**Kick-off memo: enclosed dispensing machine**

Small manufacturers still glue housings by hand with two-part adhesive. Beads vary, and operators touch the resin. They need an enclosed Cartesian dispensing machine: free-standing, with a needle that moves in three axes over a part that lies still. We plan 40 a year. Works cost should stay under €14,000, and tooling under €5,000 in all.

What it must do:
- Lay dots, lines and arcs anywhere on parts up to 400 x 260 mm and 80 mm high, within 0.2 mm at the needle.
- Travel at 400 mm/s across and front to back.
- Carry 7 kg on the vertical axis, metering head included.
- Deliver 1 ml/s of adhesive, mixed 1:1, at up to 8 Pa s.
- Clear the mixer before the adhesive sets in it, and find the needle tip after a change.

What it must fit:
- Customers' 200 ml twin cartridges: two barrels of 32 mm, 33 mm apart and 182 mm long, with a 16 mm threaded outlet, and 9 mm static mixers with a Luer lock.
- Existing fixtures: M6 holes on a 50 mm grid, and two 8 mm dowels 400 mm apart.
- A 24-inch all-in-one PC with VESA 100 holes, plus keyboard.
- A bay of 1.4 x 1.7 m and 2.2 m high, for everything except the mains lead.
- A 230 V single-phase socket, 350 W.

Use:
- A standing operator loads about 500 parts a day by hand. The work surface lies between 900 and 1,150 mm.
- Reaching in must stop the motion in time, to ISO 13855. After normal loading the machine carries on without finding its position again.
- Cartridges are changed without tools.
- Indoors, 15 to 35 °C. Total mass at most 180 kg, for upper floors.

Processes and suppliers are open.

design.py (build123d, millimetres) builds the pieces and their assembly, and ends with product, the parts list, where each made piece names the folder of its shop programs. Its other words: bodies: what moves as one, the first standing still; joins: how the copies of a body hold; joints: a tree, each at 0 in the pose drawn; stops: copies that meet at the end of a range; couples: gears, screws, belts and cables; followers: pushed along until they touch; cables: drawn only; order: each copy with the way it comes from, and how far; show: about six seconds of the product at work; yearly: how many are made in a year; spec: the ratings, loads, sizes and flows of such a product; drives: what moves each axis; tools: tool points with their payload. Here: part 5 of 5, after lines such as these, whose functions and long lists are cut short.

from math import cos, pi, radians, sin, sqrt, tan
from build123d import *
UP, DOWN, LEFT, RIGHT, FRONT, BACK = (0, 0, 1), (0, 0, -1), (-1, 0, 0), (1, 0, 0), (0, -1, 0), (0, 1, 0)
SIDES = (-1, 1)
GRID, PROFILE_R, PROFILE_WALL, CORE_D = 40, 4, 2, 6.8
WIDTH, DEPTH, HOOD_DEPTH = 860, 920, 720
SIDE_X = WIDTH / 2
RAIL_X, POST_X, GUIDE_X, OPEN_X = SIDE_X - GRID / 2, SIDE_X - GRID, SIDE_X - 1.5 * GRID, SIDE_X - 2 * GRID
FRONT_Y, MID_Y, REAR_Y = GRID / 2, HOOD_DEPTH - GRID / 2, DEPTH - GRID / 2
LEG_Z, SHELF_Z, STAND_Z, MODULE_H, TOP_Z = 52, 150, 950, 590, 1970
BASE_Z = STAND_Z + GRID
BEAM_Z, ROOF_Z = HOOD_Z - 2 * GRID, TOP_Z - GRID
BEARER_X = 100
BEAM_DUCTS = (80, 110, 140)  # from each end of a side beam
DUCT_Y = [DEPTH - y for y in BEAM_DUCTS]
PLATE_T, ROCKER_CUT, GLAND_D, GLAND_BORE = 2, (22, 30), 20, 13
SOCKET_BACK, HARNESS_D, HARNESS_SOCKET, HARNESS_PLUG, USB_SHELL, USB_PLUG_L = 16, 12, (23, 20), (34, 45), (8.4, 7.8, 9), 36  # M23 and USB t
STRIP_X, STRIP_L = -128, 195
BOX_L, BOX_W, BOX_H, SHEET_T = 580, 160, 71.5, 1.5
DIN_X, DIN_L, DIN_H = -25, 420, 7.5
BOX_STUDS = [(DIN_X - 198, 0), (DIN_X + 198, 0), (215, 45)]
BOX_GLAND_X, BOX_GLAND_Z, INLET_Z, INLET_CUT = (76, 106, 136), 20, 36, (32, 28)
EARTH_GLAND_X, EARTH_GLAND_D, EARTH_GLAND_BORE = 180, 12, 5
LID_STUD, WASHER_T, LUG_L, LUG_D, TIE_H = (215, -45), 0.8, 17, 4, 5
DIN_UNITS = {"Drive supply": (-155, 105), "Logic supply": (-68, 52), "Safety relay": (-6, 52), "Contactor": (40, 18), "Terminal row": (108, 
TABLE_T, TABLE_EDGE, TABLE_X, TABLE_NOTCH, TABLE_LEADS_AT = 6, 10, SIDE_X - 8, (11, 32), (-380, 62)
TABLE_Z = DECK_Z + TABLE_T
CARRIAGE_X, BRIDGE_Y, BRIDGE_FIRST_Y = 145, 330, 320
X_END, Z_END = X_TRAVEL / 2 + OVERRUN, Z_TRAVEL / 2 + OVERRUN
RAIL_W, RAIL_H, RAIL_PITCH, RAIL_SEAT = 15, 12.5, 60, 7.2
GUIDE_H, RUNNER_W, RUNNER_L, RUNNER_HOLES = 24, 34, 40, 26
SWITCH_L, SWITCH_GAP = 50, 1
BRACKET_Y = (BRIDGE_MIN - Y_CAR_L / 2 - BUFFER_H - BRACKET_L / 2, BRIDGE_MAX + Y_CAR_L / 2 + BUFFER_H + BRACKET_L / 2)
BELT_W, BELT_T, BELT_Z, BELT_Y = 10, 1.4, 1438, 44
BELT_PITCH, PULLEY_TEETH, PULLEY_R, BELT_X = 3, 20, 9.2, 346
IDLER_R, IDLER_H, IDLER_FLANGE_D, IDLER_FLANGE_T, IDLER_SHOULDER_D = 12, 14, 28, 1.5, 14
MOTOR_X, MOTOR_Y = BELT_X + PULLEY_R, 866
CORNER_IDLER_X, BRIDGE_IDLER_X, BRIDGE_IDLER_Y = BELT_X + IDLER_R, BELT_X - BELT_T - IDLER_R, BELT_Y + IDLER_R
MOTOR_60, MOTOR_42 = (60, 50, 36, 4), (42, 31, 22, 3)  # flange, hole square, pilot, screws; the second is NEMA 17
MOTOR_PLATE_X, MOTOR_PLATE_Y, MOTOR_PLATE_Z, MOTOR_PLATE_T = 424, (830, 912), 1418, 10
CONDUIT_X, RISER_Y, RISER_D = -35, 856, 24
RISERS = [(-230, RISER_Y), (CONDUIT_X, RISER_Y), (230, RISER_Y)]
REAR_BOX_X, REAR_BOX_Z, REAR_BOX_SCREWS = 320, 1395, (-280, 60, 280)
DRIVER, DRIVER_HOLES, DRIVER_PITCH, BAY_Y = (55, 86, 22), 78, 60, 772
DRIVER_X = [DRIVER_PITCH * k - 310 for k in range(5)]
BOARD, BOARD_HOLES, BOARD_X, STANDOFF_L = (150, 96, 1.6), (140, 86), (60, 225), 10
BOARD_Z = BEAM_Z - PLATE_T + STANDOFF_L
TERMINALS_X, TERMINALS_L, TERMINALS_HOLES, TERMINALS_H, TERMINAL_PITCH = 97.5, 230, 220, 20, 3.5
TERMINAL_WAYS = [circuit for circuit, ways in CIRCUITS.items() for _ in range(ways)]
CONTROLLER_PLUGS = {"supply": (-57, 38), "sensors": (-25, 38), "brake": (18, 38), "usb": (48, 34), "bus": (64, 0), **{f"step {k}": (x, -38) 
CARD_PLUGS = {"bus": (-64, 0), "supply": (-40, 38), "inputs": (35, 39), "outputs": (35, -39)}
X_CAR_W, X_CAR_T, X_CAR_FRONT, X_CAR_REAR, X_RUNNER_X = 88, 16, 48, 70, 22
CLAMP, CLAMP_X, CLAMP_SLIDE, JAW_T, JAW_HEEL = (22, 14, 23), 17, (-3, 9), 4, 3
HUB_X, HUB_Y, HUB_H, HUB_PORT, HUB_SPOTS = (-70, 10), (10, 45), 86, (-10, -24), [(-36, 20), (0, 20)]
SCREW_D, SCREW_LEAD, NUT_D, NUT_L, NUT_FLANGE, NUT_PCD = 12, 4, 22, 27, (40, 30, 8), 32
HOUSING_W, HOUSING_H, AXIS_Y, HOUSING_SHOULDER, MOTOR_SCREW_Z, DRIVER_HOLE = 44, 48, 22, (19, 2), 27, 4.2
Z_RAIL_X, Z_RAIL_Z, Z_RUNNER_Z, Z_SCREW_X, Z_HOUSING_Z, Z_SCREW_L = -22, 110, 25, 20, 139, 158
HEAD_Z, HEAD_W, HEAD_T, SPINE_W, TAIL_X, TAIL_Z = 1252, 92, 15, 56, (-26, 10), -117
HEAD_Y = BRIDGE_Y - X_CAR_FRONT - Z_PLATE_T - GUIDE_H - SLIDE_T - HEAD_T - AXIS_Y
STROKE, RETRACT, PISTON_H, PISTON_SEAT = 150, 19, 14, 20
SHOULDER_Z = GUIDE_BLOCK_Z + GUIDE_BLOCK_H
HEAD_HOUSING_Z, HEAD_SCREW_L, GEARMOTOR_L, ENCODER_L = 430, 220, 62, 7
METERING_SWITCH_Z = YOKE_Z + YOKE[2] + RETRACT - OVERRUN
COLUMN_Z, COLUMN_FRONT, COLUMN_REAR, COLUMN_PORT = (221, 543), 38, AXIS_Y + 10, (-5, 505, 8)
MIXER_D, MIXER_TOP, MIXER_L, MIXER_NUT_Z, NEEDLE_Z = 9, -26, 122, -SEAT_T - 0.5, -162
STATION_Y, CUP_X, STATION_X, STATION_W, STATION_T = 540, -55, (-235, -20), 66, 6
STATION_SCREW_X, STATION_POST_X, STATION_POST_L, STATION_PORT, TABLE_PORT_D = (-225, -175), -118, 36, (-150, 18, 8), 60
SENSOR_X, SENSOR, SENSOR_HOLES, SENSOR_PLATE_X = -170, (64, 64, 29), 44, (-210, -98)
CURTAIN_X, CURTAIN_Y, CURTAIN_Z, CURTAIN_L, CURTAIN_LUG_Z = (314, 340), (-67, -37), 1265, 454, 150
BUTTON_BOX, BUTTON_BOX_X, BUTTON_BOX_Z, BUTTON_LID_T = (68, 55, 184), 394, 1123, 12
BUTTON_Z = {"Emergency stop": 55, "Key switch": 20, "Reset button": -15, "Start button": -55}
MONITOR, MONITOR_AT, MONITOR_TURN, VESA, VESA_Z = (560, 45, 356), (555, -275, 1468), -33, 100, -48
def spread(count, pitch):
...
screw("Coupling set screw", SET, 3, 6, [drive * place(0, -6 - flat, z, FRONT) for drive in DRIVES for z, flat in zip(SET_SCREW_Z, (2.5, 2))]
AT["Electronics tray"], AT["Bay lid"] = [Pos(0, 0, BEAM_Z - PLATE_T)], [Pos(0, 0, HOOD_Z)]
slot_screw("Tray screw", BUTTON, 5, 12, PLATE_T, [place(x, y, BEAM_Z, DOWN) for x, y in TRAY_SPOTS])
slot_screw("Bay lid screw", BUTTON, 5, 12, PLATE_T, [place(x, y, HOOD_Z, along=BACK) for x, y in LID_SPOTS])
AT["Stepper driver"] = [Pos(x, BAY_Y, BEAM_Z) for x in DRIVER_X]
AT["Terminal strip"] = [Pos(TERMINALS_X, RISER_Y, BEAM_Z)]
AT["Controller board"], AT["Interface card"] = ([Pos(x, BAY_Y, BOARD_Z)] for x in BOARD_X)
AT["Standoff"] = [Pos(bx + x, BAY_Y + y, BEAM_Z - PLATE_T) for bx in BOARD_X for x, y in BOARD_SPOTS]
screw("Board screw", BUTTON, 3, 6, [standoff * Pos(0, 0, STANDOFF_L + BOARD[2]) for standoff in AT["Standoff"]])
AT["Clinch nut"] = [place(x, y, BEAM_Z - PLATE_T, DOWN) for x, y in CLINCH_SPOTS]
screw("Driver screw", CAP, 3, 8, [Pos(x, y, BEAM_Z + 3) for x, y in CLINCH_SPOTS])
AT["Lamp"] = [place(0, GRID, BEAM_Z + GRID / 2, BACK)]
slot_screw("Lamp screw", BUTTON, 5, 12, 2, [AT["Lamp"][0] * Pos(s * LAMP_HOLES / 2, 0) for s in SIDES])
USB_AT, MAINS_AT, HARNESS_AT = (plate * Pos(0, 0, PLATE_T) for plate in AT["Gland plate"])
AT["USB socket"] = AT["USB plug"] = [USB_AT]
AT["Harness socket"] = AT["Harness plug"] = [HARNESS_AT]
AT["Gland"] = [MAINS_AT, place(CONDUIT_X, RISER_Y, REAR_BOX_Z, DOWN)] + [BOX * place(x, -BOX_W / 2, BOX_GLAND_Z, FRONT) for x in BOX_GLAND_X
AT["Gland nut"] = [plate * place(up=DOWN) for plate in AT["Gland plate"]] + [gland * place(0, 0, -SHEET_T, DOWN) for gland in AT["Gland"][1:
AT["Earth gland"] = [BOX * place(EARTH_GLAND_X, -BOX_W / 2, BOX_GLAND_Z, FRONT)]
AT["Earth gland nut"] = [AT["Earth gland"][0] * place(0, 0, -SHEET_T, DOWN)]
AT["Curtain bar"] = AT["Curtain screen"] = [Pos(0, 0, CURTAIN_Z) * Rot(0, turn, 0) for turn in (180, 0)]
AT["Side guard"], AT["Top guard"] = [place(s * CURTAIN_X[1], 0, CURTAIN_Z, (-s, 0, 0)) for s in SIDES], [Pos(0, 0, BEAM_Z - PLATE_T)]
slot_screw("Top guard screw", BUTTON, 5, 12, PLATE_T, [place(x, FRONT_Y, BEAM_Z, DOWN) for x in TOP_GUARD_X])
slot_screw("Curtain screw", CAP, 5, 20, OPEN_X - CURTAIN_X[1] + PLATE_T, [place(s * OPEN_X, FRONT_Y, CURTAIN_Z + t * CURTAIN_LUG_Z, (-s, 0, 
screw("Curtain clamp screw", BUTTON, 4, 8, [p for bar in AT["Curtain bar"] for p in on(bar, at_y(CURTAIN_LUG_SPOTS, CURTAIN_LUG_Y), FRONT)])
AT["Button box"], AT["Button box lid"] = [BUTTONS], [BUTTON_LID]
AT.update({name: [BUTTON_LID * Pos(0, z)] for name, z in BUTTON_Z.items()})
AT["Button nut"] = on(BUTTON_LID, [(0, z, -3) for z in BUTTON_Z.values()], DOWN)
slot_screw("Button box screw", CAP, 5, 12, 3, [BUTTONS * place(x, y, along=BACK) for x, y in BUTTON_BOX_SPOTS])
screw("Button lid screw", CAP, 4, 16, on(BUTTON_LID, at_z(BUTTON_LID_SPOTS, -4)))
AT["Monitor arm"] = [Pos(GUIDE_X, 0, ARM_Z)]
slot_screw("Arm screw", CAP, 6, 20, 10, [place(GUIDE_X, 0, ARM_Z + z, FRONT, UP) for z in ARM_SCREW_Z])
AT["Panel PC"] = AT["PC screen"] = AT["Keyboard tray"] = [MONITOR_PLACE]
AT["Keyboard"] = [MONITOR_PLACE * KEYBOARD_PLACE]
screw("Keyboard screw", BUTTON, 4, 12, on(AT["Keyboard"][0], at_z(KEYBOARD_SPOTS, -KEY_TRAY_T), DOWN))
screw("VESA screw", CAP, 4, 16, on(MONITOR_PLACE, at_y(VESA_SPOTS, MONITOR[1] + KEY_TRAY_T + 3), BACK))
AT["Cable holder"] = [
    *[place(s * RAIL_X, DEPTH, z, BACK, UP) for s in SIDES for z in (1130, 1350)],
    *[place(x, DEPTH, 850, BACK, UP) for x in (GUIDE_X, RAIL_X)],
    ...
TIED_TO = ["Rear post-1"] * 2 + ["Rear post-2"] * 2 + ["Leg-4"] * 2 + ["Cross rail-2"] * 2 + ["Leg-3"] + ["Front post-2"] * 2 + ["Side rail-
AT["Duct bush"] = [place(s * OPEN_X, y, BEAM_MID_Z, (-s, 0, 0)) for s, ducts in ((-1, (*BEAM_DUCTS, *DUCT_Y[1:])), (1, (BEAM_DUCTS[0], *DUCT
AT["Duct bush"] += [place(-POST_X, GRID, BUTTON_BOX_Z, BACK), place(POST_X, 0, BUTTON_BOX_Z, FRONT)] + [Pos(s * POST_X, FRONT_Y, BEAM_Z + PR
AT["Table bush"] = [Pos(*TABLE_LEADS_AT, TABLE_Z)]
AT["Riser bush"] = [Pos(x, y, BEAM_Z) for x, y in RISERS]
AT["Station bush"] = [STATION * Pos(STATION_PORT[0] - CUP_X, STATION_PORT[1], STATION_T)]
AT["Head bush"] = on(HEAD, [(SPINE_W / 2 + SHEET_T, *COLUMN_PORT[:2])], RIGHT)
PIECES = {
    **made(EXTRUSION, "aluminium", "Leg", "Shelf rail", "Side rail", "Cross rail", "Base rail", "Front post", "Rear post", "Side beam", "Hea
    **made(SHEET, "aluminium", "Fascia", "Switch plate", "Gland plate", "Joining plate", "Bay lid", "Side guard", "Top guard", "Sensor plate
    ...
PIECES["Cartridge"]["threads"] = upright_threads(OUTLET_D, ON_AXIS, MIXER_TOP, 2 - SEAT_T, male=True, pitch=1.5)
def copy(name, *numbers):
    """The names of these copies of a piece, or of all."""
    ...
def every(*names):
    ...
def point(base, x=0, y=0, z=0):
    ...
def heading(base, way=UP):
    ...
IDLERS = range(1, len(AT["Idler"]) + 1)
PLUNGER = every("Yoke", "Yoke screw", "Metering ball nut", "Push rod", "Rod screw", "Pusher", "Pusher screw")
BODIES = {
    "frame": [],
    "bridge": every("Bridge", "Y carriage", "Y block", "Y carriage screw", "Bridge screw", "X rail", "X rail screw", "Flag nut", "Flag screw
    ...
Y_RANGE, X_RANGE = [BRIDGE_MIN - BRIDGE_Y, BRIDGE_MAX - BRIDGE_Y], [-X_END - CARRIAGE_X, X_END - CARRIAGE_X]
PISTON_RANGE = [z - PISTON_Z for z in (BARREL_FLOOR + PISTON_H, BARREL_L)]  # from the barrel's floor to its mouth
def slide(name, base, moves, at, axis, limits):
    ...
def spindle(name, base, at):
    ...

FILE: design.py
JOINTS = [
    slide("y", "frame", "bridge", Pos(0, BRIDGE_Y, BEAM_Z - RAIL_H / 2), BACK, Y_RANGE),
    slide("x", "bridge", "carriage", CARRIAGE * Pos(0, 0, GUIDE_H - RAIL_H / 2), RIGHT, X_RANGE),
    slide("z", "carriage", "head", Z_RAIL * Pos(0, 0, RAIL_H / 2), UP, [-Z_END, Z_END]),
    slide("metering", "head", "plunger", HEAD * Pos(0, 0, SHOULDER_Z), UP, [-STROKE, RETRACT]),
    *[{**slide(f"piston {k}", "head", f"piston {k}", AT["Piston"][k - 1], UP, PISTON_RANGE), "holds_by": "load"} for k in (1, 2)],
    spindle("left motor", "frame", AT["Pulley"][0]),
    spindle("right motor", "frame", AT["Pulley"][1]),
    spindle("z screw", "carriage", Z_DRIVE),
    spindle("metering screw", "head", HEAD_DRIVE),
    spindle("cup", "frame", STATION),
    *[spindle(f"idler {k}", "frame" if k < 3 else "bridge", AT["Idler"][k - 1]) for k in IDLERS],
]

# The gantry motors share X and Y: turning together they move X, turning against each other Y. One turn is 60 mm of belt.
# Each has a couple for either axis, and the two add: the left motor turns 6 (y - x) degrees, the right one -6 (x + y).
BELT_RATIO, SCREW_RATIO, IDLER_RATIO = 360 / (PULLEY_TEETH * BELT_PITCH), 360 / SCREW_LEAD, 180 / (pi * (IDLER_R + BELT_T / 2))
COUPLES = [
    {"follows": "left motor", "drive": "y", "ratio": BELT_RATIO, "between": ["Pulley-1", "Belt front length-1"], "belt": "Belt side length-1"},
    {"follows": "left motor", "drive": "x", "ratio": -BELT_RATIO, "between": ["Pulley-1", "Belt left end-1"], "belt": "Belt side length-1"},
    {"follows": "right motor", "drive": "x", "ratio": -BELT_RATIO, "between": ["Pulley-2", "Belt right end-1"], "belt": "Belt side length-2"},
    {"follows": "right motor", "drive": "y", "ratio": -BELT_RATIO, "between": ["Pulley-2", "Belt front length-1"], "belt": "Belt side length-2"},
    {"follows": "z screw", "drive": "z", "ratio": -SCREW_RATIO, "between": ["Z ball screw-1", "Z ball nut-1"], "unit": True},
    {"follows": "metering screw", "drive": "metering", "ratio": -SCREW_RATIO, "between": ["Metering ball screw-1", "Metering ball nut-1"], "unit": True},
]

# Set screws, lock nuts, idler axles, stop pins and all screws on the moving links go in with medium thread locker; the thumb screws,
# the mixer's knurled screw and the belt's clamp and tension screws are only tightened, so that they can be set again.
JOINS = [
    *[[cap, cube, "press"] for cap, cube in zip(copy("Corner cap"), copy("Corner cube"))],
    ["Fascia-1", "Header-1", "glue"],  # by transfer tape
    ["Main switch-1", "Switch plate-1", "snap"],
    ["Mains inlet-1", "Power box-1", "snap"],
    ["Mains plug-1", "Mains inlet-1", "press"],  # a plug, held by its contact springs
    ["USB plug-1", "USB socket-1", "press"],  # likewise
    *[[stud, "Power box-1", "press"] for stud in copy("Box stud") + copy("Earth stud", 1)],
    ["Earth stud-2", "Power box lid-1", "press"],
    *[[holder, member, "snap"] for holder, member in zip(copy("Cable holder"), TIED_TO)],
    *[[bush, wall, "snap"] for bush, wall in zip(copy("Duct bush"), ["Side beam-1"] * 5 + ["Side beam-2"] * 3 + every("Front post", "Side beam"))],
    *[[bush, "Electronics tray-1", "snap"] for bush in copy("Riser bush")],
    ["Table bush-1", "Table-1", "snap"],
    ["Station bush-1", "Station plate-1", "snap"],
    ["Head bush-1", "Head cover-1", "snap"],
    *[[unit, "Mounting rail-1", "clamp"] for unit in every(*DIN_UNITS)],
    *[[insert, "Electronics tray-1", "press"] for insert in every("Standoff", "Clinch nut")],
    *[[ring, f"Idler-{k // 2 + 1}", "press"] for k, ring in enumerate(copy("Idler outer ring"))],
    *[[dowel, "X carriage-1", "press"] for dowel in copy("Z plate dowel")],
    *[[dowel, "Z slide-1", "press"] for dowel in copy("Head dowel")],
    *[[bush, "Guide block-1", "press"] for bush in copy("Rod bush")],
    *[[pad, "Cartridge window-1", "glue"] for pad in copy("Window pad")],  # self-adhesive
    ["Cup magnet-1", "Cup holder-1", "glue"],
    ["Cup magnet-1", "Cup keeper screw-1", "magnet"],
    ["Test rod chain-1", "Eye screw-1", "linked"],
    ["Test rod chain-1", "Test rod-1", "press"],  # bought as one; the chain is limp and the rod swings on it
]

# ---------------------------------------------------------------- order of assembly


def put(copies, way=None, travel=60):
    return [{"put": copies, "from": way, "travel": travel} if way else {"put": copies}]


def fit(name, *numbers, travel=None, way=UP):
    """Each copy goes in along its own axis; those that come the same way share a step."""
    steps = {}
    for k in numbers or range(1, len(AT[name]) + 1):
        steps.setdefault(tuple(heading(AT[name][k - 1], way)), []).append(f"{name}-{k}")
    return [step for along, copies in steps.items() for step in put(copies, along, travel or SCREWS[name][2] + 15)]


def singly(steps):
    return [{**step, "put": [name]} for step in steps for name in step["put"]]


def quarter_turns(name, numbers):
    return [{"put": copy(name, k), "turn": {"at": point(AT[name][k - 1]), "axis": heading(AT[name][k - 1]), "angle": 90}, "from": heading(AT[name][k - 1]), "travel": 20} for k in numbers]


def nuts_for(*names):
    """The hammer nuts of these screws."""
    return [step for name in names for nut in ("Hammer nut M5", "Hammer nut M6") for step in quarter_turns(nut, [k + 1 for k, seat in enumerate(AT[nut]) if any(seat is s for s in SEATS[name])])]


def aside(group, steps, way, travel):
    return [{"group": group, "steps": steps}, *put(["@" + group], way, travel)]


def rail_with_screws(rail, name, numbers, way, travel):
    return aside(rail, put([rail]) + fit(name, *numbers), way, travel)


def corners(first):
    cubes = range(first, first + 4)
    return [step for k in cubes for step in fit("Corner cube", k, travel=50) + fit("Corner screw", *range(3 * k - 2, 3 * k + 1), travel=60) + fit("Corner cap", k, travel=50)]


def gland(k):
    return fit("Gland", k, travel=30) + fit("Gland nut", k + 2, travel=15)


def bearing_pair(kind, k):
    return [step for n in (2 * k - 1, 2 * k) for step in put(copy(f"{kind} inner ring", n) + copy(f"{kind} outer ring", n), DOWN, 30)]

def idler(k):
    steps = put(copy("Idler", k)) + bearing_pair("Idler", k) + put(copy("Idler axle", k), UP, 40) + put(copy("Idler clip", k), LEFT, 20)
    return aside(f"idler {k}", steps, DOWN, 50)


def screw_drive(k, axis, on_nut, run_down=()):
    """run_down is screwed down the ball screw while the motor's screws go in."""
    four = range(4 * k - 3, 4 * k + 1)
    steps = put(copy("Drive housing", k)) + bearing_pair("Screw", k) + put(copy("Bearing cap", k), DOWN, 20) + fit("Bearing cap screw", *four)
    steps += aside(f"{axis} screw", put(every(f"{axis} ball screw", f"{axis} ball nut")) + on_nut, DOWN, 50)
    steps += put(copy("Lock nut", k), UP, 50) + put(copy("Coupling", k), UP, 50) + put(every(f"{axis} motor", f"{axis} motor shaft"), UP, 40)
    steps += [{**step, "aside": {name: [0, 0, -STROKE] for name in run_down}} if run_down else step for step in fit("Drive motor screw", *four, travel=60)]
    return steps + fit("Coupling set screw", 2 * k - 1, 2 * k, travel=30)


def stand():
    steps = put(["Leg-1"]) + rail_with_screws("Shelf rail-1", "Shelf rail screw", (1, 2), UP, 860) + put(["Leg-3"], UP, 120)
    steps += rail_with_screws("Side rail-1", "Shelf rail screw", (5, 6), UP, 860) + rail_with_screws("Side rail-2", "Shelf rail screw", (7, 8), UP, 860)
    steps += put(["Leg-2", "Leg-4"], UP, 120) + rail_with_screws("Shelf rail-2", "Shelf rail screw", (3, 4), UP, 860)
    steps += put(every("Foot plate"), DOWN, 20) + fit("Foot plate screw")
    for k in range(1, 5):
        steps += aside(f"foot {k}", put(copy("Levelling foot", k)) + put(copy("Foot nut", k), UP, 50), DOWN, 50)
    steps += nuts_for("Shelf screw") + put(every("Shelf"), UP, 820) + fit("Shelf screw")
    steps += fit("Leg screw") + put(copy("Cross rail", 1, 2), RIGHT, 830) + put(copy("Side rail", 3, 4), UP) + corners(1)
    box = put(every("Power box")) + fit("Box stud", way=DOWN, travel=20) + fit("Earth stud", 1, way=DOWN, travel=20)
    box += aside("rail units", put(every("Mounting rail")) + [step for unit in every(*DIN_UNITS) for step in put([unit], BACK, 450)], RIGHT, 90)
    box += fit("Stud nut", travel=80) + fit("Earth lock washer", 1, travel=80) + singly(fit("Earth lug", 1, 2, travel=80)) + fit("Earth nut", 1, travel=80)
    box += fit("Mains inlet", travel=60) + gland(3) + gland(4) + gland(5)
    box += fit("Earth gland", travel=30) + fit("Earth gland nut", travel=15)
    box += put(every("Stand panel"), LEFT, 20) + fit("Box spacer", travel=80) + fit("Box screw")
    steps += nuts_for("Panel screw", "Strip screw") + aside("power box", box, LEFT, 200) + fit("Panel screw") + fit("Mains plug", travel=30)
    return steps + fit("Socket strip", travel=30) + fit("Strip screw")


def machine_base():
    base = put(["Base rail-1"]) + rail_with_screws("Side rail-7", "Bearer screw", (1, 2), LEFT, 330) + rail_with_screws("Side rail-8", "Bearer screw", (3, 4), RIGHT, 330)
    base += put(["Base rail-2"], RIGHT, 530) + rail_with_screws("Front post-1", "Post foot screw", (1,), LEFT, 60) + rail_with_screws("Front post-2", "Post foot screw", (2,), RIGHT, 60)
    base += put(copy("Side rail", 5, 6), DOWN) + put(every("Rear post"), UP) + corners(5)
    steps = aside("machine base", base, UP, 60) + nuts_for("Joining screw") + fit("Joining plate", travel=20) + fit("Joining screw")
    return steps + quarter_turns("Pane block", DECK_BLOCKS)


def machine_top():
    steps = fit("Post head screw") + put(every("Side beam"), FRONT, 940) + put(every("Slot bar"), BACK, 700)
    for k, way, travel in ((2, BACK, 260), (3, BACK, 60), (1, FRONT, 60)):
        steps += rail_with_screws(f"Header-{k}", "Header screw", range(4 * k - 3, 4 * k + 1), way, travel)
    steps += fit("Duct bush", *range(1, 11), travel=15) + [{"put": copy("Duct bush", 11, 12), "path": [[0, 0, 8], [0, -40, 0]]}]
    steps += fit("Fascia", travel=20) + fit("Switch plate", travel=20) + fit("Main switch", travel=40)
    for k, (insert, way) in enumerate((("USB socket", FRONT), ("Gland", BACK), ("Harness socket", BACK)), 1):
        steps += aside(f"gland plate {k}", put(copy("Gland plate", k)) + fit(insert, 1, travel=30) + fit("Gland nut", k, travel=25), way, 30)
    return steps + fit("End plate screw") + fit("USB plug", travel=20)


def z_unit():
    """The X carriage with the Z unit on it."""
    steps = put(every("X carriage")) + fit("Z plate dowel", travel=20) + put(every("Z plate"), FRONT, 20) + fit("Z plate screw")
    steps += fit("Z rail", travel=30) + fit("Z rail screw") + put(copy("Z block", 1), UP, 170) + put(copy("Z block", 2), UP, 170) + fit("Stop pin", travel=20)
    steps += put(every("Z slide"), FRONT, 30) + fit("Z slide screw") + fit("Head dowel", travel=20)
    drive = screw_drive(1, "Z", put(every("Nut bracket"), UP, 150) + fit("Z nut screw"))
    steps += aside("z drive", drive, FRONT, 70) + fit("Housing screw", 1, 2, 3, 4) + fit("Nut bracket screw")
    return steps + fit("Home switch", 3, travel=30) + fit("Switch nut", 3, travel=50) + fit("Home switch", 2, travel=60) + fit("Switch nut", 2, travel=20)


def gantry():
    steps = fit("Y rail", travel=30) + fit("Y rail screw") + put(copy("Y block", 2, 4), FRONT, 180) + put(copy("Y block", 1, 3), FRONT, 80)
    steps += put(every("Y carriage"), DOWN, 40) + fit("Y carriage screw") + fit("Buffer", 5, 6, travel=20)
    bridge = put(every("Bridge")) + fit("X rail", travel=30) + fit("X rail screw") + put(copy("X block", 1, 2), RIGHT, 250) + put(copy("X block", 3, 4), RIGHT, 210)
    bridge += aside("flag", put(every("Flag screw")) + put(every("Flag nut"), FRONT, 30), BACK, 30)
    steps += aside("bridge", bridge, DOWN, 70) + fit("Bridge screw") + nuts_for("End bracket screw")
    for k in range(1, 5):
        steps += aside(f"end bracket {k}", put(copy("End bracket", k)) + fit("Buffer", k, travel=20), DOWN, 60)
    steps += fit("End bracket screw") + [step for k in IDLERS for step in idler(k)]
    tray = put(every("Electronics tray")) + fit("Standoff", way=DOWN, travel=20) + fit("Clinch nut", travel=20) + fit("Riser bush", travel=15)
    tray += aside("y switch", put(copy("Home switch", 1)) + fit("Switch nut", 1, travel=50), UP, 20) + fit("Switch nut", 5, travel=15)
    steps += nuts_for("Tray screw", "Pillar") + aside("tray", tray, DOWN, 100) + fit("Tray screw")
    plate = put(every("Motor plate"))
    for k in (1, 2):
        plate += aside(f"motor {k}", put(copy("Gantry motor", k) + copy("Gantry motor shaft", k)) + put(copy("Pulley", k), UP, 30) + fit("Pulley set screw", k), DOWN, 40)
    # Each pillar hangs by its own stud, hand tight until the plate has found all four spigots.
    steps += singly(put(every("Pillar"), DOWN, 40)) + [{"group": "motor plate", "steps": plate + fit("Gantry motor screw")}]
    steps += [{"put": ["@motor plate"], "path": [[0, 0, -70], [0, -150, 0]]}] + singly(fit("Pillar screw"))
    steps += aside("z unit", z_unit(), DOWN, 110) + fit("X carriage screw")
    steps += [{"put": every("Belt side length", "Belt front length", "Belt left end", "Belt right end"), "in_place": "threaded"}]
    steps += [{"put": copy("Belt jaw", k), "path": [[s * 60, 0, 0], [0, 0, -60]]} for k, s in ((1, -1), (2, 1))] + put(every("Belt clamp"), BACK, 12)
    steps += fit("Jaw screw") + fit("Clamp screw") + fit("Tension screw") + fit("Tension nut", travel=20)
    return steps + put(every("Plug box"), DOWN, 30) + fit("Plug box screw", travel=100) + put(copy("Z cover", 1), LEFT, 20) + put(copy("Z cover", 2), RIGHT, 20) + fit("Z cover screw")


def head():
    guide = put(every("Guide block")) + put(every("Rod bush"), UP, 30)
    plunger = put(every("Yoke")) + put(every("Push rod"), DOWN, 20) + fit("Rod screw", travel=40)
    steps = put(every("Head plate")) + aside("guide block", guide, FRONT, 30) + fit("Guide block screw")
    drive = screw_drive(2, "Metering", aside("plunger", plunger, DOWN, 200) + fit("Yoke screw"), every("Yoke", "Yoke screw", "Metering ball nut", "Push rod", "Rod screw"))
    steps += aside("metering drive", drive, UP, 60) + fit("Housing screw", 5, 6, 7, 8) + put(every("Pusher"), DOWN, 20) + fit("Pusher screw")
    steps += put(every("Cartridge seat"), FRONT, 30) + fit("Seat screw") + fit("Window spacer", 1, 2, 3, 4, travel=20) + fit("Front stay", travel=20) + fit("Stay screw")
    steps += fit("Home switch", 4, travel=30) + fit("Switch nut", 4, travel=50) + put(every("Head cover"), FRONT, 80) + fit("Head cover screw") + fit("Head bush", travel=15)
    steps += put(every("Mixer steady"), FRONT, 30) + fit("Steady screw")
    steps = aside("head", steps, FRONT, 60) + fit("Head screw") + put(every("Tie bar"), FRONT, 40) + fit("Tie bar screw") + fit("Window spacer", 5, 6, 7, 8, travel=20)
    load = put(every("Cartridge", "Piston")) + put(every("Mixer"), DOWN, 20) + put(every("Mixer nut"), DOWN, 130) + put(every("Needle"), DOWN, 20)
    steps += [{"group": "load", "steps": load}, {"put": ["@load"], "from": FRONT, "travel": 60, "aside": {name: [0, 0, RETRACT] for name in PLUNGER}}]
    window = put(every("Cartridge window")) + put(every("Window pad"), BACK, 20)
    return steps + fit("Mixer pinch screw", travel=25) + aside("window", window, FRONT, 20) + fit("Thumb screw", travel=20)


def table():
    station = put(every("Station plate")) + fit("Station bush", travel=15) + put(every("Purge motor", "Purge motor shaft"), DOWN, 30) + fit("Purge motor screw")
    station += put(every("Cup holder"), UP, 20) + fit("Holder set screw", travel=40) + put(every("Cup magnet"), UP, 20) + put(every("Sensor post"), UP, 20) + fit("Sensor post screw")
    steps = nuts_for("Table screw") + put(every("Table"), UP, 500) + fit("Table screw") + fit("Table bush", travel=15) + aside("purge station", station, UP, 50) + fit("Station screw")
    steps += put(every("Sensor plate"), UP, 20) + fit("Sensor plate screw") + put(every("Needle sensor"), UP, 20) + fit("Sensor screw")
    return steps + aside("cup", put(every("Purge cup")) + fit("Cup keeper screw"), UP, 20)


def electrics_and_covers():
    steps = quarter_turns("Pane block", [k for k in range(1, len(CHAMBER_BLOCKS) + 1) if k not in DECK_BLOCKS])
    steps += put(every("Stepper driver", "Terminal strip", "Controller board", "Interface card"), UP, 100) + fit("Driver screw") + fit("Board screw")
    steps += nuts_for("Frame earth screw") + fit("Earthing plate", travel=20) + fit("Frame lock washer", travel=20) + fit("Frame earth lug", travel=20) + fit("Frame earth screw")
    steps += fit("Cable holder", travel=70)
    steps += nuts_for("Bay lid screw", "Guide cover screw", "Lamp screw", "Top guard screw", "Curtain screw", "Button box screw", "Arm screw", "Eye screw") + put(every("Bay lid"), UP, 20) + fit("Bay lid screw")
    steps += singly(put(every("Guide cover left", "Guide cover right"), DOWN, 110) + fit("Guide cover screw"))
    steps += aside("rear box", put(every("Rear box")) + gland(2), DOWN, 110) + fit("Rear box screw") + fit("Lamp", travel=20) + fit("Lamp screw")
    steps += put(every("Top guard"), DOWN, 20) + fit("Top guard screw")
    steps += [step for k in (1, 2) for step in put(copy("Curtain bar", k) + copy("Curtain screen", k), FRONT, 60)] + [{"put": copy("Side guard", k), "path": [[-s * 30, 0, 0], [0, -120, 0]]} for k, s in enumerate(SIDES, 1)]
    steps += singly(fit("Curtain screw", travel=60)) + fit("Curtain clamp screw")
    lid = put(every("Button box lid")) + put(every(*BUTTON_Z), FRONT, 60) + fit("Button nut", travel=45)
    steps += fit("Button box", travel=20) + fit("Button box screw", travel=60) + aside("button lid", lid, FRONT, 60) + fit("Button lid screw")
    steps += put(every("Monitor arm"), FRONT, 20) + fit("Arm screw") + fit("Keyboard tray", way=FRONT, travel=20) + put(every("Panel PC", "PC screen"), heading(MONITOR_PLACE, FRONT), 60)
    steps += fit("VESA screw") + fit("Keyboard", travel=25) + fit("Keyboard screw") + fit("Eye screw", travel=20)
    lid = put(every("Power box lid")) + fit("Earth stud", 2, way=DOWN, travel=20) + fit("Earth lock washer", 2, travel=20) + fit("Earth lug", 3, travel=20) + fit("Earth nut", 2, travel=20)
    return steps + aside("box lid", lid, RIGHT, 20) + fit("Box lid screw")


def hood_and_panes():
    hood = put(["Cross rail-3"]) + rail_with_screws("Hood post-1", "Hood post screw", (1,), LEFT, 60) + rail_with_screws("Hood post-3", "Hood post screw", (3,), RIGHT, 60)
    rear = put(["Cross rail-4"]) + rail_with_screws("Hood post-2", "Hood post screw", (2,), LEFT, 60) + rail_with_screws("Hood post-4", "Hood post screw", (4,), RIGHT, 60)
    hood += put(every("Hood rail"), UP) + aside("hood rear", rear, BACK, 60) + corners(9)
    hood += nuts_for("Hood bracket screw")
    steps = nuts_for("Hood foot screw") + aside("hood", hood, UP, 260) + fit("Hood bracket", way=BACK, travel=40) + fit("Hood bracket screw") + singly(fit("Hood foot screw", travel=45))
    steps += quarter_turns("Pane block", range(len(CHAMBER_BLOCKS) + 1, len(AT["Pane block"]) + 1))
    steps += [step for name in ("Side pane", "Rear pane", "Hood side pane", "Hood end pane", "Roof pane") for step in fit(name, travel=30)] + fit("Pane screw") + fit("Harness plug", travel=30)
    return steps + [{"put": every("Test rod chain"), "in_place": "opened"}] + put(every("Test rod"), DOWN, 20)


# ---------------------------------------------------------------- cables

BEND_R = 3.3  # in cable diameters
GREEN_YELLOW = "#9acd32 plastic"
OUTSIDE_X, BEHIND_Y, UNDER_Z = SIDE_X + TIE_H + 3, DEPTH + TIE_H + 3.5, STAND_Z - 12


def laid(d, *corners, body="frame"):
    """The points of a cable that runs straight from corner to corner and rounds each."""
    corners = [Vector(corner) for corner in corners]
    ways = [(b - a).normalized() for a, b in zip(corners, corners[1:])]
    points = [(corners[0], ways[0])]
    for corner, before, after in zip(corners[1:], ways, ways[1:]):
        back = BEND_R * d * tan(radians(before.get_angle(after)) / 2)
        points += [(corner - before * back, before), (corner + after * back, after)]
    return [[body, [round(v, 2) for v in at], [round(v, 3) for v in way]] for at, way in points + [(corners[-1], ways[-1])]]


def hanging(*points, body="frame"):
    return [[body, list(at)] for at in points]


def cable(d, through, finish="black rubber"):
    return {"d": d, "finish": finish, "through": through}


def lead(d, *corners, body="frame", finish="grey plastic"):
    return cable(d, laid(d, *corners, body=body), finish)


def jumper(d, start, end, z):
    """Rises from one terminal, crosses at this height and drops on the other."""
    return lead(d, start, (*start[:2], z), (*end[:2], z), end)


def terminal(circuit, row, way=0):
    """Row 1 takes what comes from the machine, row -1 what goes to the drivers and boards."""
    return TERMINALS_X + spread(len(TERMINAL_WAYS), TERMINAL_PITCH)[TERMINAL_WAYS.index(circuit) + way], RISER_Y + 6 * row, BEAM_Z + TERMINALS_H


def driver(k, row, x=0):
    """Row -1 takes step, direction and the encoder, row 1 the supply, the torque-off lines and the motor."""
    return DRIVER_X[k - 1] + x, BAY_Y + 25 * row, BEAM_Z + DRIVER[2] + 8


def board_plug(name, card=False):
    x, y = (CARD_PLUGS if card else CONTROLLER_PLUGS)[name]
    return BOARD_X[card] + x, BAY_Y + y, BOARD_Z + BOARD[2]


def down_to(end, z):
    return (*end[:2], z), end

def mains_cables():
    def inside(d, *corners, finish="grey plastic"):
        return lead(d, *[point(BOX, *corner) for corner in corners], finish=finish)

    def link(side, z, *ends):
        a, b = (DIN_UNITS[name][0] + x for name, x in ends)
        return inside(3, (a, 45 * side, z), (a, 58 * side, z), (b, 58 * side, z), (b, 45 * side, z))

    row, inlet, (stud_x, stud_y) = DIN_UNITS["Terminal row"][0], BOX_L / 2 - 50, BOX_STUDS[2]
    first_earth, earth = (DIN_UNITS["Earth terminal"][0] + k * (DIN_UNITS["Earth terminal"][1] + 1) for k in range(2))
    low, high = (SHEET_T + k * WASHER_T + LUG_D / 2 for k in (1, 2))
    shoulder, under_lid = SHEET_T + DIN_H + 20, BOX_H - WASHER_T - LUG_D / 2
    (x, mains_y, top), (_, switch_y, _), _, (_, earth_y, _) = (point(BOX, u, -45, BOX_GLAND_Z) for u in (*BOX_GLAND_X, EARTH_GLAND_X))
    lug, _, beam_lug = (point(spot, 0, -LUG_L, LUG_D / 2) for spot in AT["Frame earth lug"])
    plug = point(AT["Mains plug"][0], z=46)
    return [
        cable(6, laid(6, plug, (plug[0], 800, plug[2]), (plug[0], 845, 640))
              + hanging((380, 866, 570), (335, 852, 568), (297, 850, 586), (268, 850, 530), (246, 850, 430), (274, 850, 380), (309, 850, 410), (315, 860, 496), (288, 868, 522), (283, 868, 410),
                        (275, 868, 306), (322, 868, 222), (335, 915, 195), (385, 945, 140), (440, 960, 30), (480, 1000, 3))),
        *[inside(3, (inlet, y, 44), (220, y, 44), (195, y, 58), (row + u, 36, 58), (row + u, 36, shoulder), finish=finish) for y, u, finish in ((-10, -4, "brown plastic"), (-4, 4, "blue plastic"))],
        inside(2.5, (inlet, 8, 42), (stud_x, 8, 42), (stud_x, 12, low), (stud_x, stud_y - LUG_L, low), finish=GREEN_YELLOW),
        inside(2.5, (stud_x - LUG_L, stud_y, high), (188, stud_y, high), (178, 58, 14), (earth, 58, 14), (earth, 45, 14), finish=GREEN_YELLOW),
        inside(2.5, (LID_STUD[0] - LUG_L, LID_STUD[1], under_lid), (140, LID_STUD[1], under_lid), (140, 60, 66), (earth, 60, 66), (earth, 36, 60), (earth, 36, shoulder), finish=GREEN_YELLOW),
        lead(3.5, *[point(BOX, u, v, BOX_GLAND_Z) for u, v in ((earth, -45), (earth, -52), (EARTH_GLAND_X, -64))], (x, earth_y, 705), (RAIL_X, 680, 705), (*lug[:2], 705), lug, finish=GREEN_YELLOW),
        # the earth cores of the PC's lead, the socket strip's lead and the harness, each on a way of its own
        *[inside(2, (u, -62, BOX_GLAND_Z), (u, -62, z), (way, -62, z), (way, v, z), (way, v, shoulder), finish=GREEN_YELLOW)
          for u, z, way, v in ((BOX_GLAND_X[0] - 3.2, 56, first_earth, 36), (BOX_GLAND_X[0] + 3.2, 46, first_earth, -36), (BOX_GLAND_X[2], 40, earth, -36))],
        # both ends of the earth core in the rocker's lead, 5 x 1 mm2: on a way of its own in the box, and on a lug of its own behind the rocker
        inside(2, (BOX_GLAND_X[1], -62, BOX_GLAND_Z), (BOX_GLAND_X[1], -62, 10), (first_earth, -62, 10), (first_earth, -45, 10), finish=GREEN_YELLOW),
        lead(2, (-POST_X, GRID, BEAM_MID_Z), (-POST_X, 60, BEAM_MID_Z + 14), (-POST_X, BEAM_DUCTS[2], BEAM_MID_Z + 14), (-GUIDE_X, BEAM_DUCTS[2], BEAM_MID_Z), (12 - OPEN_X, BEAM_DUCTS[2], BEAM_MID_Z),
             (12 - OPEN_X, BEAM_DUCTS[2], BEAM_MID_Z - 15), *down_to(beam_lug, BEAM_MID_Z - 15), finish=GREEN_YELLOW),
        # 230 V through both contactors to the drive supply, and its 48 V
        link(1, 18, ("Terminal row", -20), ("Contactor", 23)),
        link(-1, 36, ("Contactor", 23), ("Contactor", -4)),
        link(1, 32, ("Contactor", -4), ("Drive supply", -40)),
        link(1, 10, ("Drive supply", 40), ("Terminal row", 27)),
        # 230 V to the logic supply, and its 24 V
        link(1, 14, ("Terminal row", -27), ("Logic supply", -17)),
        link(1, 22, ("Logic supply", 18), ("Terminal row", 33)),
        link(1, 38, ("Logic supply", 10), ("Safety relay", -14)),
        # both coils, the feedback loop through both mirror contacts, and the relay's inputs and outputs
        link(-1, 28, ("Safety relay", 16), ("Contactor", 4)),
        link(-1, 22, ("Safety relay", 8), ("Contactor", 15)),
        link(1, 27, ("Safety relay", 8), ("Contactor", 0)),
        link(1, 38, ("Contactor", 0), ("Contactor", 22)),
        link(1, 42, ("Contactor", 15), ("Safety relay", 16)),
        link(-1, 7, ("Safety relay", -9), ("Terminal row", 16)),
        link(-1, 11, ("Safety relay", -2), ("Terminal row", 10)),
        # to the rocker, the PC and the socket strip
        lead(7, (x, switch_y, top), (x, switch_y, 680), (OUTSIDE_X + 8, switch_y, 680), (OUTSIDE_X + 8, BEHIND_Y + 8, 680), (RAIL_X, BEHIND_Y, 780), (RAIL_X, BEHIND_Y, UPPER_Z),
             (-RAIL_X, BEHIND_Y, UPPER_Z), (-RAIL_X, BEHIND_Y, 1420), (-POST_X, DEPTH + 50, 1480), (-POST_X, DEPTH + 50, BEAM_MID_Z), point(AT["Main switch"][0], z=-22), finish="black rubber"),
        lead(6, (x, mains_y - 3.2, top), (x, mains_y - 3.2, 690), (OUTSIDE_X, mains_y - 3.2, 690), (OUTSIDE_X, FRONT_Y, 690), (OUTSIDE_X, FRONT_Y, 1380), (470, -40, 1410),
             point(MONITOR_PLACE, 110, 100, -60), point(MONITOR_PLACE, 110, MONITOR[1], -60), finish="black rubber"),
        lead(6, (x, mains_y + 3.2, top), (x, mains_y + 3.2, 660), (OUTSIDE_X, mains_y + 3.2, 660), (OUTSIDE_X, BEHIND_Y, 660), (GUIDE_X, BEHIND_Y, 760), (GUIDE_X, BEHIND_Y, UNDER_Z),
             (BEARER_X, BEHIND_Y, UNDER_Z), (BEARER_X, 840, UNDER_Z), (BEARER_X, 760, BASE_Z - TIE_H - 3), (BEARER_X, 160, BASE_Z - TIE_H - 3), (BEARER_X, 64, UPPER_Z), (STRIP_X + STRIP_L / 2, 64, UPPER_Z), finish="black rubber"),
    ]


def machine_cables():
    """From the stand, the table and the front of the machine, through the side beams, to the bay."""
    def duct(s, dx, dz, front, rear):
        z = BEAM_MID_Z + dz
        return (s * (POST_X + dx), front, z), (s * (POST_X + dx), rear, z), (s * (OPEN_X - 25), rear, z)

    def from_table(dx):
        """Under the left bearer, up through the table and the left post, and along the left beam below the mains lead."""
        (u, v), x, y, low = TABLE_LEADS_AT, dx - POST_X, DUCT_Y[1] - dx, BEAM_MID_Z - 12
        return ((dx - BEARER_X, 380, under), (dx - BEARER_X, 260 - dx, under), (u + dx + 40, v + 40 - dx, under), (u + dx, v + 40 - dx, under), (u + dx, v, under), (u + dx, v, TABLE_Z + 20),
                (x, v, BUTTON_BOX_Z - 25), (x, v, BUTTON_BOX_Z), (x, FRONT_Y, BUTTON_BOX_Z), (x, FRONT_Y, low), (x, y, low), (20 - POST_X, y, BEAM_MID_Z), (12 - OPEN_X, y, BEAM_MID_Z))

    x, y, top = point(BOX, BOX_GLAND_X[2], -45, BOX_GLAND_Z)
    port, motor_z, under = (STATION_PORT[0], STATION_Y + STATION_PORT[1]), TABLE_Z - 28, BASE_Z - TIE_H - 2
    plug, tied_y = point(HARNESS_AT, 0, HARNESS_PLUG[1], HARNESS_PLUG[0]), DEPTH + TIE_H + HARNESS_D / 2
    sensor_x, _, sensor_z = point(NEEDLE_SENSOR, -SENSOR[0] / 2, 0, 4)
    curtain_x, curtain_z, stop_z = sum(CURTAIN_X) / 2, CURTAIN_Z + CURTAIN_L / 2 - 15, BUTTON_BOX_Z + BUTTON_Z["Emergency stop"]
    buttons, side, usb = [BUTTON_BOX_Z + z for z in BUTTON_Z.values()], BUTTON_BOX_X + 10.5, point(USB_AT, z=USB_PLUG_L)
    return [
        # the harness, 18 x 0.75 mm2, to its plug, and the socket's tails
        cable(HARNESS_D, laid(HARNESS_D, (x, y, top), (x, y, 690), (x, 760, 610))
              + hanging((358, 835, 581), (327, 865, 596), (301, 867, 632), (293, 865, 678), (303, 865, 770))
              + laid(HARNESS_D, (312, 865, 840), (322, 865, UNDER_Z - 20), (322, tied_y + 24, UNDER_Z - 20), (RAIL_X, tied_y + 24, 1020), (RAIL_X, tied_y, 1095), (RAIL_X, tied_y, 1380), (*plug[:2], 1450), plug)),
        lead(10, point(HARNESS_AT, z=-SOCKET_BACK), (POST_X, DUCT_Y[0], BEAM_MID_Z), (300, DUCT_Y[0], BEAM_MID_Z), (240, RISER_Y + 6, 1570), *down_to(terminal("24 V", 1), 1570)),
        # purge motor and needle sensor
        lead(4, (CUP_X, STATION_Y - MOTOR_42[0] / 2, motor_z), (CUP_X, 490, motor_z), (CUP_X, 450, under), *from_table(2.1), (-300, 808, 1540), (-150, 808, 1540), (-110, 806, 1553), *down_to(driver(5, 1, 12), 1553)),
        lead(4, (sensor_x, port[1], sensor_z), (sensor_x - 30, port[1], sensor_z), (sensor_x - 30, port[1], sensor_z - 28), (*port, sensor_z - 28), (*port, under), *from_table(-2.1),
             (-300, 838, 1534), (40, 838, 1534), *down_to(terminal("needle sensor", 1), 1542)),
        # light curtain, lamp, button box and PC
        *[lead(4, (s * curtain_x, CURTAIN_Y[1], curtain_z), (s * curtain_x, BEAM_DUCTS[0], curtain_z), (s * curtain_x, BEAM_DUCTS[0], BEAM_MID_Z + 3.2), *duct(s, -8, 3.2, BEAM_DUCTS[0], DUCT_Y[2] - 2.3),
               (s * 305, DUCT_Y[2] - 2.3, z), (s * 280, 828, z), (terminal("curtain", 1, k)[0] + s * 30, 828, z), *down_to(terminal("curtain", 1, k), z - 14), finish="black rubber") for s, k, z in ((-1, 0, 1570), (1, 1, 1566))],
        lead(4, point(AT["Lamp"][0], 0, 0, 12), (0, BEAM_DUCTS[1] - 30, BEAM_Z + GRID / 2), (-260, BEAM_DUCTS[1], BEAM_MID_Z), (-330, BEAM_DUCTS[1], BEAM_MID_Z - 3.2), *duct(-1, -8, -3.2, BEAM_DUCTS[1], DUCT_Y[2]),
             (-290, 836, 1570), (80, 836, 1570), (110, 838, 1548), *down_to(terminal("lights", 1), 1548)),
        lead(5, (BUTTON_BOX_X - 10.5, -24, stop_z), (366, -24, stop_z), (366, -24, BUTTON_BOX_Z + 17), (POST_X, -12, BUTTON_BOX_Z), (POST_X, FRONT_Y, BUTTON_BOX_Z), *duct(1, 0, -3.2, FRONT_Y, DUCT_Y[2]),
             (280, 874, 1556), (190, 874, 1556), *down_to(terminal("stop button", 1, 1), 1556)),
        *[lead(2, (side, y, a - 1.5), (side + 10, y, a - 1.5), (side + 10, y, b + 1.5), (side, y, b + 1.5), finish=finish)
          for a, b in zip(buttons, buttons[1:]) for y, finish in ((-20, "blue plastic"), (-28, "grey plastic"))],
        lead(4, point(MONITOR_PLACE, 130, MONITOR[1], -30), point(MONITOR_PLACE, 130, 110, -30), (480, -75, 1480), (usb[0], -75, usb[2]), usb, finish="black rubber"),
        lead(4, point(USB_AT, 2.3, 3.2, -SOCKET_BACK), *duct(1, 2.3, 3.2, 0, DUCT_Y[2] + 2.3)[1:], (280, BAY_Y + 20, 1556), *down_to(board_plug("usb"), 1556), finish="black rubber"),
    ]


def bay_cables():
    switch, motor_z, brake_z = point(AT["Home switch"][0], z=SWITCH_L), MOTOR_PLATE_Z - 13, MOTOR_PLATE_Z - 18
    lug = point(AT["Frame earth lug"][1], 0, -LUG_L, LUG_D / 2)
    left, right, over = RISERS[0][0], RISERS[2][0], 1542
    return [
        *[jumper(4, terminal("48 V and return", -1, 5 - k), driver(k, 1, -12), 1564 - 4 * k) for k in range(1, 6)],
        *[jumper(3, board_plug(f"step {k}"), driver(k, -1), 1538 + 4 * k) for k in range(1, 6)],
        # both torque-off channels and the drivers' 24 V, looped from one driver to the next
        jumper(2.5, terminal("torque off", -1), driver(5, 1, 3), 1540),
        *[lead(2.5, *down_to(driver(k + 1, 1, -3), 1539)[::-1], (DRIVER_X[k] - DRIVER_PITCH / 2, BAY_Y + 8, 1539), *down_to(driver(k, 1, 3), 1539)) for k in range(1, 5)],
        *[jumper(4, driver(k, 1, 12), terminal(circuit, -1, 2), 1579 - 4 * k) for k, circuit in ((3, "Z motor"), (4, "metering motor"))],
        jumper(3, terminal("encoder", -1), driver(4, -1, 12), 1574),
        # the gantry motors and their brakes, whose leads share a plug on the motor's side
        *[lead(4, (s * (MOTOR_X - MOTOR_60[0] / 2), RISER_Y - 3, motor_z), (x, RISER_Y - 3, motor_z), (x, RISER_Y - 3, z), *down_to(driver(k, 1, 12), z)) for s, x, k, z in ((-1, left, 1, 1546), (1, right, 2, 1577))],
        *[lead(4, (s * (MOTOR_X - MOTOR_60[0] / 2), RISER_Y + 6, brake_z), (x, RISER_Y + 6, brake_z), (x, RISER_Y + 6, over), (x - s * 30, RISER_Y + 19, over),
               (terminal("brakes", 1, k)[0] + s * 20, RISER_Y + 19, over), *down_to(terminal("brakes", 1, k), over)) for k, (s, x) in enumerate(zip(SIDES, (left, right)))],
        jumper(3, switch, terminal("home switches", 1, 1), 1554),
        lead(2.5, lug, (*lug[:2], 1526), (-280, RISER_Y + 18, 1534), (160, RISER_Y + 18, 1534), *down_to(terminal("earth", 1), 1534), finish=GREEN_YELLOW),
        *[jumper(3, terminal(circuit, -1), board_plug(name), z) for circuit, name, z in (("24 V", "supply", 1533), ("home switches", "sensors", 1544), ("brakes", "brake", 1548))],
        *[jumper(3, terminal(circuit, -1, k), board_plug(name, True), z) for circuit, k, name, z in (("24 V", 1, "supply", 1534), ("start and key", 0, "inputs", 1533), ("lights", 0, "outputs", 1540))],
        jumper(2, board_plug("bus"), board_plug("bus", True), 1532),
    ]

def moving_cables():
    """The conduit, which alone joins the carriage to the frame, and the leads on the carriage; the white one hangs in a loop and is tied to a window spacer."""
    def socket(k, out=0):
        return point(CARRIAGE, HUB_X[1] + 10 + out, sum(HUB_Y) / 2, -X_CAR_T - 15 - 18 * k)

    def on_head(*corners):
        return [point(HEAD, *corner) for corner in corners]

    beside, motor_y, motor_z = X_CAR_W / 2 + PLATE_T + 2.2, Z_DRIVE.position.Y - 10, Z_DRIVE.position.Z + HOUSING_H + 55
    x_switch, z_switch, metering_switch = (point(switch, z=SWITCH_L) for switch in AT["Home switch"][1:])
    outside, behind, encoder_z = HEAD_W / 2 + 2.2, metering_switch[1] - HEAD_Y + 11, HEAD_HOUSING_Z + HOUSING_H + GEARMOTOR_L - ENCODER_L
    port = point(CARRIAGE, HUB_PORT[0], HUB_Y[1] + 8, HUB_PORT[1] - X_CAR_T)
    return [
        cable(11, laid(11, *down_to(terminal("Z motor", 1), 1565)[::-1], (CONDUIT_X, RISER_Y, 1565), (CONDUIT_X, RISER_Y, REAR_BOX_Z - 25))
              + [["frame", [-8, 876, 1305], [0.5, 0.05, -0.85]], ["frame", [46, 835, 1246], [0.15, -1, -0.05]], ["carriage", [57, 470, 1328], [0.2, -0.8, 0.55]], ["carriage", port, FRONT]]),
        lead(4, socket(0), socket(0, beside - 20), (CARRIAGE_X + beside, motor_y, socket(0)[2]), (CARRIAGE_X + beside, motor_y, BELT_Z), (CARRIAGE_X + beside + 10, motor_y, BELT_Z + 25),
             (CARRIAGE_X + beside + 10, motor_y, motor_z), (CARRIAGE_X + Z_SCREW_X + MOTOR_42[0] / 2, motor_y, motor_z), body="carriage"),
        cable(5, laid(5, socket(1), socket(1, 40), (CARRIAGE_X + 60, BRIDGE_Y + 22, 1335), body="carriage") + [["head", point(HEAD, 58, 85, 30), FRONT]]
              + laid(5, *on_head((outside, 15, 100), (outside, 15, 140), (44, 17, 175), (44, 17, 400), (50, COLUMN_PORT[0], 470), (50, *COLUMN_PORT[:2]), (MOTOR_42[0] / 2, *COLUMN_PORT[:2])), body="head"), "white plastic"),
        lead(3, metering_switch, *on_head((0, behind, METERING_SWITCH_Z), (0, behind, encoder_z), (0, MOTOR_42[0] / 2, encoder_z)), body="head"),
        lead(3, x_switch, (*x_switch[:2], socket(2)[2]), (socket(2, 14)[0], x_switch[1], socket(2)[2]), socket(2, 14), socket(2), body="carriage"),
        lead(3, z_switch, (z_switch[0], z_switch[1] + 16, z_switch[2]), socket(3, 14), socket(3), body="carriage"),
    ]


def belt_spans():
    """The belt's spans that grow and shrink: from each clamped end round a rear idler to its pulley, and from each corner idler to the bridge.
    A span is drawn as strands side by side."""
    x, y, spans = BELT_X - BELT_T / 2, BRIDGE_Y + BELT_Y - BELT_T / 2, []
    for s in SIDES:
        for z in spread(int(BELT_W / BELT_T), BELT_T):
            def at(body, u, v, way=BACK):
                return [body, point(Pos(0, 0, BELT_Z), u, v, z), way]

            outward = (s, 0, 0)
            spans.append([at("carriage", CARRIAGE_X + s * (CLAMP_X + CLAMP[0] / 2), y, outward), at("bridge", s * BRIDGE_IDLER_X, y, outward),
                          at("bridge", s * x, BRIDGE_Y + BRIDGE_IDLER_Y), at("frame", s * x, MOTOR_Y)])
            spans.append([at("frame", s * x, BRACKET_Y[0]), at("bridge", s * x, BRIDGE_Y - BRIDGE_IDLER_Y)])
    return [cable(BELT_T, span) for span in spans]


def gantry_to(x, y):
    """The corner idlers turn as the motor on their side does, those on the bridge with X alone."""
    belt_run = (y - x, -x - y, x, x, x, x)
    return {"x": x, "y": y, **{f"idler {k}": round(IDLER_RATIO * run, 1) for k, run in zip(IDLERS, belt_run)}}


TO_CUP = (CUP_X - CARRIAGE_X, STATION_Y - HEAD_Y)
BEAD_X, BEAD_Y = (-340, 60), (20, 180)

product = {
    "name": "Enclosed Cartesian dispensing machine",
    "yearly": 40,
    "pieces": PIECES,
    "bodies": BODIES,
    "joins": JOINS,
    "joints": JOINTS,
    "couples": COUPLES,
    # The material's pressure holds each piston against its pusher; once that has dropped, the piston stays and the pusher goes back alone
    "followers": [{"joint": f"piston {k}", "between": [f"Piston-{k}", f"Pusher-{k}"], "toward": 1} for k in (1, 2)],
    "stops": [
        {"joint": "y", "at": Y_RANGE[0], "between": ["Y carriage-1", "Buffer-1"]},
        {"joint": "y", "at": Y_RANGE[1], "between": ["Y carriage-1", "Buffer-3"]},
        {"joint": "x", "at": X_RANGE[0], "between": ["Z cover-1", "Buffer-5"]},
        {"joint": "x", "at": X_RANGE[1], "between": ["Z cover-2", "Buffer-6"]},
        {"joint": "z", "at": -Z_END, "between": ["Nut bracket-1", "Stop pin-1"]},
        {"joint": "z", "at": Z_END, "between": ["Nut bracket-1", "Stop pin-2"]},
        {"joint": "metering", "at": -STROKE, "between": ["Yoke-1", "Guide block-1"]},
        {"joint": "metering", "at": RETRACT, "between": ["Pusher-1", "Guide block-1"]},
    ],
    # Each gantry motor pulls 0.83 N m / 9.55 mm = 87 N at rest and about half of that at speed; both pull on either axis.
    # Their two brakes and the guides' drag stop 17 kg from 400 mm/s with 188 N in 36 ms. With curtain 8, relay 5 and brake 15 ms that is 64 ms,
    # for which ISO 13855 asks 128 mm; the head stays 191 mm behind the beams.
    # A screw of lead 4 gives 1,400 N for each N m. The rated 800 N on the two pistons is 6.1 bar, of which their friction takes about 1.
    # Mixer and needle take 0.85 bar for each Pa s at 2 ml/s, which is 1.5 mm/s: the head gives 2 ml/s up to 6 Pa s, 1 ml/s at 12 and 0.25 ml/s at 48.
    # 15 mm/s is for the return. The metering axis homes on its own switch; its encoder's lag finds the pistons and reports a stall or an empty cartridge.
    "drives": [
        {"joint": "x", "by": ["Gantry motor-1", "Gantry motor shaft-1"], "with": "y", "rated": 85, "peak": 170, "speed": 400, "brake": True},
        {"joint": "y", "by": ["Gantry motor-2", "Gantry motor shaft-2"], "with": "x", "rated": 85, "peak": 170, "speed": 400, "brake": True},
        {"joint": "z", "by": ["Z motor-1", "Z motor shaft-1"], "rated": 200, "peak": 330, "speed": 75, "brake": True},
        {"joint": "metering", "by": ["Metering motor-1", "Metering motor shaft-1"], "rated": 800, "peak": 980, "speed": 15},
        {"joint": "cup", "by": ["Purge motor-1", "Purge motor shaft-1"], "rated": 0.08, "peak": 0.13, "speed": 180},
    ],
    "tools": [{"on": "Needle-1", "at": point(HEAD, z=NEEDLE_Z), "payload_kg": 7}],
    # Rails
    #   230 V, 4 A: cord, fused inlet with filter, two-pole rocker; then the logic supply, the PC, the socket strip and, through both contactors, the drive supply.
    #   Earth: inlet, stud of the box, two earth terminals with a way each for stud, lid, stand, PC, socket strip, rocker's lead and harness; by the harness the
    #   strip's earth ways and the machine's frame. The rocker's lead has no plug and earths the beam that it lies in, also while the harness is unplugged.
    #   48 V, 3.2 A: drive supply, harness, terminal strip, five drivers of 2.8 A.
    #   24 V, 2.5 A, of which 2.2 are drawn: logic supply; safety relay, coils, controller, interface card, the drivers' logic, brakes, switches, needle sensor, curtain and lamp.
    #   Harness, 18 cores, on a plug: 48 V 2, 24 V 2, earth, stop button 4, curtain 2, reset, torque off 2, brakes, drives on, and 2 spare.
    # Loads and inputs
    #   Left and right gantry motor, 1.4 A: drivers 1 and 2, by their own leads through the outer risers.
    #   Z motor and metering motor, 1.4 A: drivers 3 and 4, by the conduit, the plug box and a lead each. The metering encoder goes the same way to driver 4.
    #   Purge motor, 0.75 A: driver 5, by its lead through the left post and beam. The drivers' alarm outputs go to the controller. There is no fan.
    #   Gantry brakes, 0.25 A each, by their own leads, and Z brake, 0.2 A, by the conduit: fed by the safety relay, and returned through the controller's brake output.
    #   The strip's two brake ways, feed and return, go to pins 1 and 2 of that output, which has a diode and a suppressor across them and gives no 24 V of its own.
    #   X, Z and metering home switch by the conduit, Y home switch and needle sensor by their own leads: the controller's sensor inputs.
    #   Light curtain, two channels: zone 1 of the safety relay, which takes the torque off all drivers and sets all three brakes. The supplies stay on, so the
    #   drivers keep their step and the encoder its count while a part is loaded; only a stop in mid move calls for homing.
    #   Emergency stop, two channels: both zones; zone 2 drops both contactors. Their mirror contacts lie in the relay's feedback loop, so one that has welded bars the reset.
    #   Reset button: safety relay, whose signal output is the controller's drives-on input.
    #   Start button and key switch: inputs 1 and 2 of the interface card. Lamp and reset light: its outputs 1 and 2. PC: USB, by the panel socket, to the controller.
    # A cable of several cores is drawn to one of its own terminals, without the cores that fan out from there
    "cables": mains_cables() + machine_cables() + bay_cables() + moving_cables() + belt_spans(),
    "order": stand() + machine_base() + table() + machine_top() + gantry() + head() + electrics_and_covers() + hood_and_panes(),
    "show": [
        {"move": {**gantry_to(TO_CUP[0] / 2, TO_CUP[1] / 2), "z": 35}, "seconds": 0.5},
        {"move": gantry_to(*TO_CUP), "seconds": 0.5},
        {"move": {"metering": -0.4, "cup": 3.6}, "seconds": 0.5},
        {"move": gantry_to(BEAD_X[0], BEAD_Y[1]), "seconds": 0.5},
        {"move": {"z": -40}, "seconds": 1},
        {"move": {**gantry_to(BEAD_X[1], BEAD_Y[1]), "metering": -1.15}, "seconds": 1, "steady": True},
        {"move": {**gantry_to(BEAD_X[1], BEAD_Y[0]), "metering": -1.45}, "seconds": 0.4, "steady": True},
        {"move": {**gantry_to(BEAD_X[0], BEAD_Y[0]), "metering": -2.2}, "seconds": 1, "steady": True},
        {"move": {**gantry_to(BEAD_X[0], BEAD_Y[1]), "metering": -2.5}, "seconds": 0.4, "steady": True},
        {"move": {"z": 0, "metering": 0}, "seconds": 0.6},
    ],
    "spec": {
        "grams": 132000,
        "volts": 230,
        "watts": 350,
        "mates": [["Keyboard tray-1", "VESA 100"], ["Drive housing-1", "NEMA 17"], ["Station plate-1", "NEMA 17"], ["Table-1", "M6"]],
    },
}
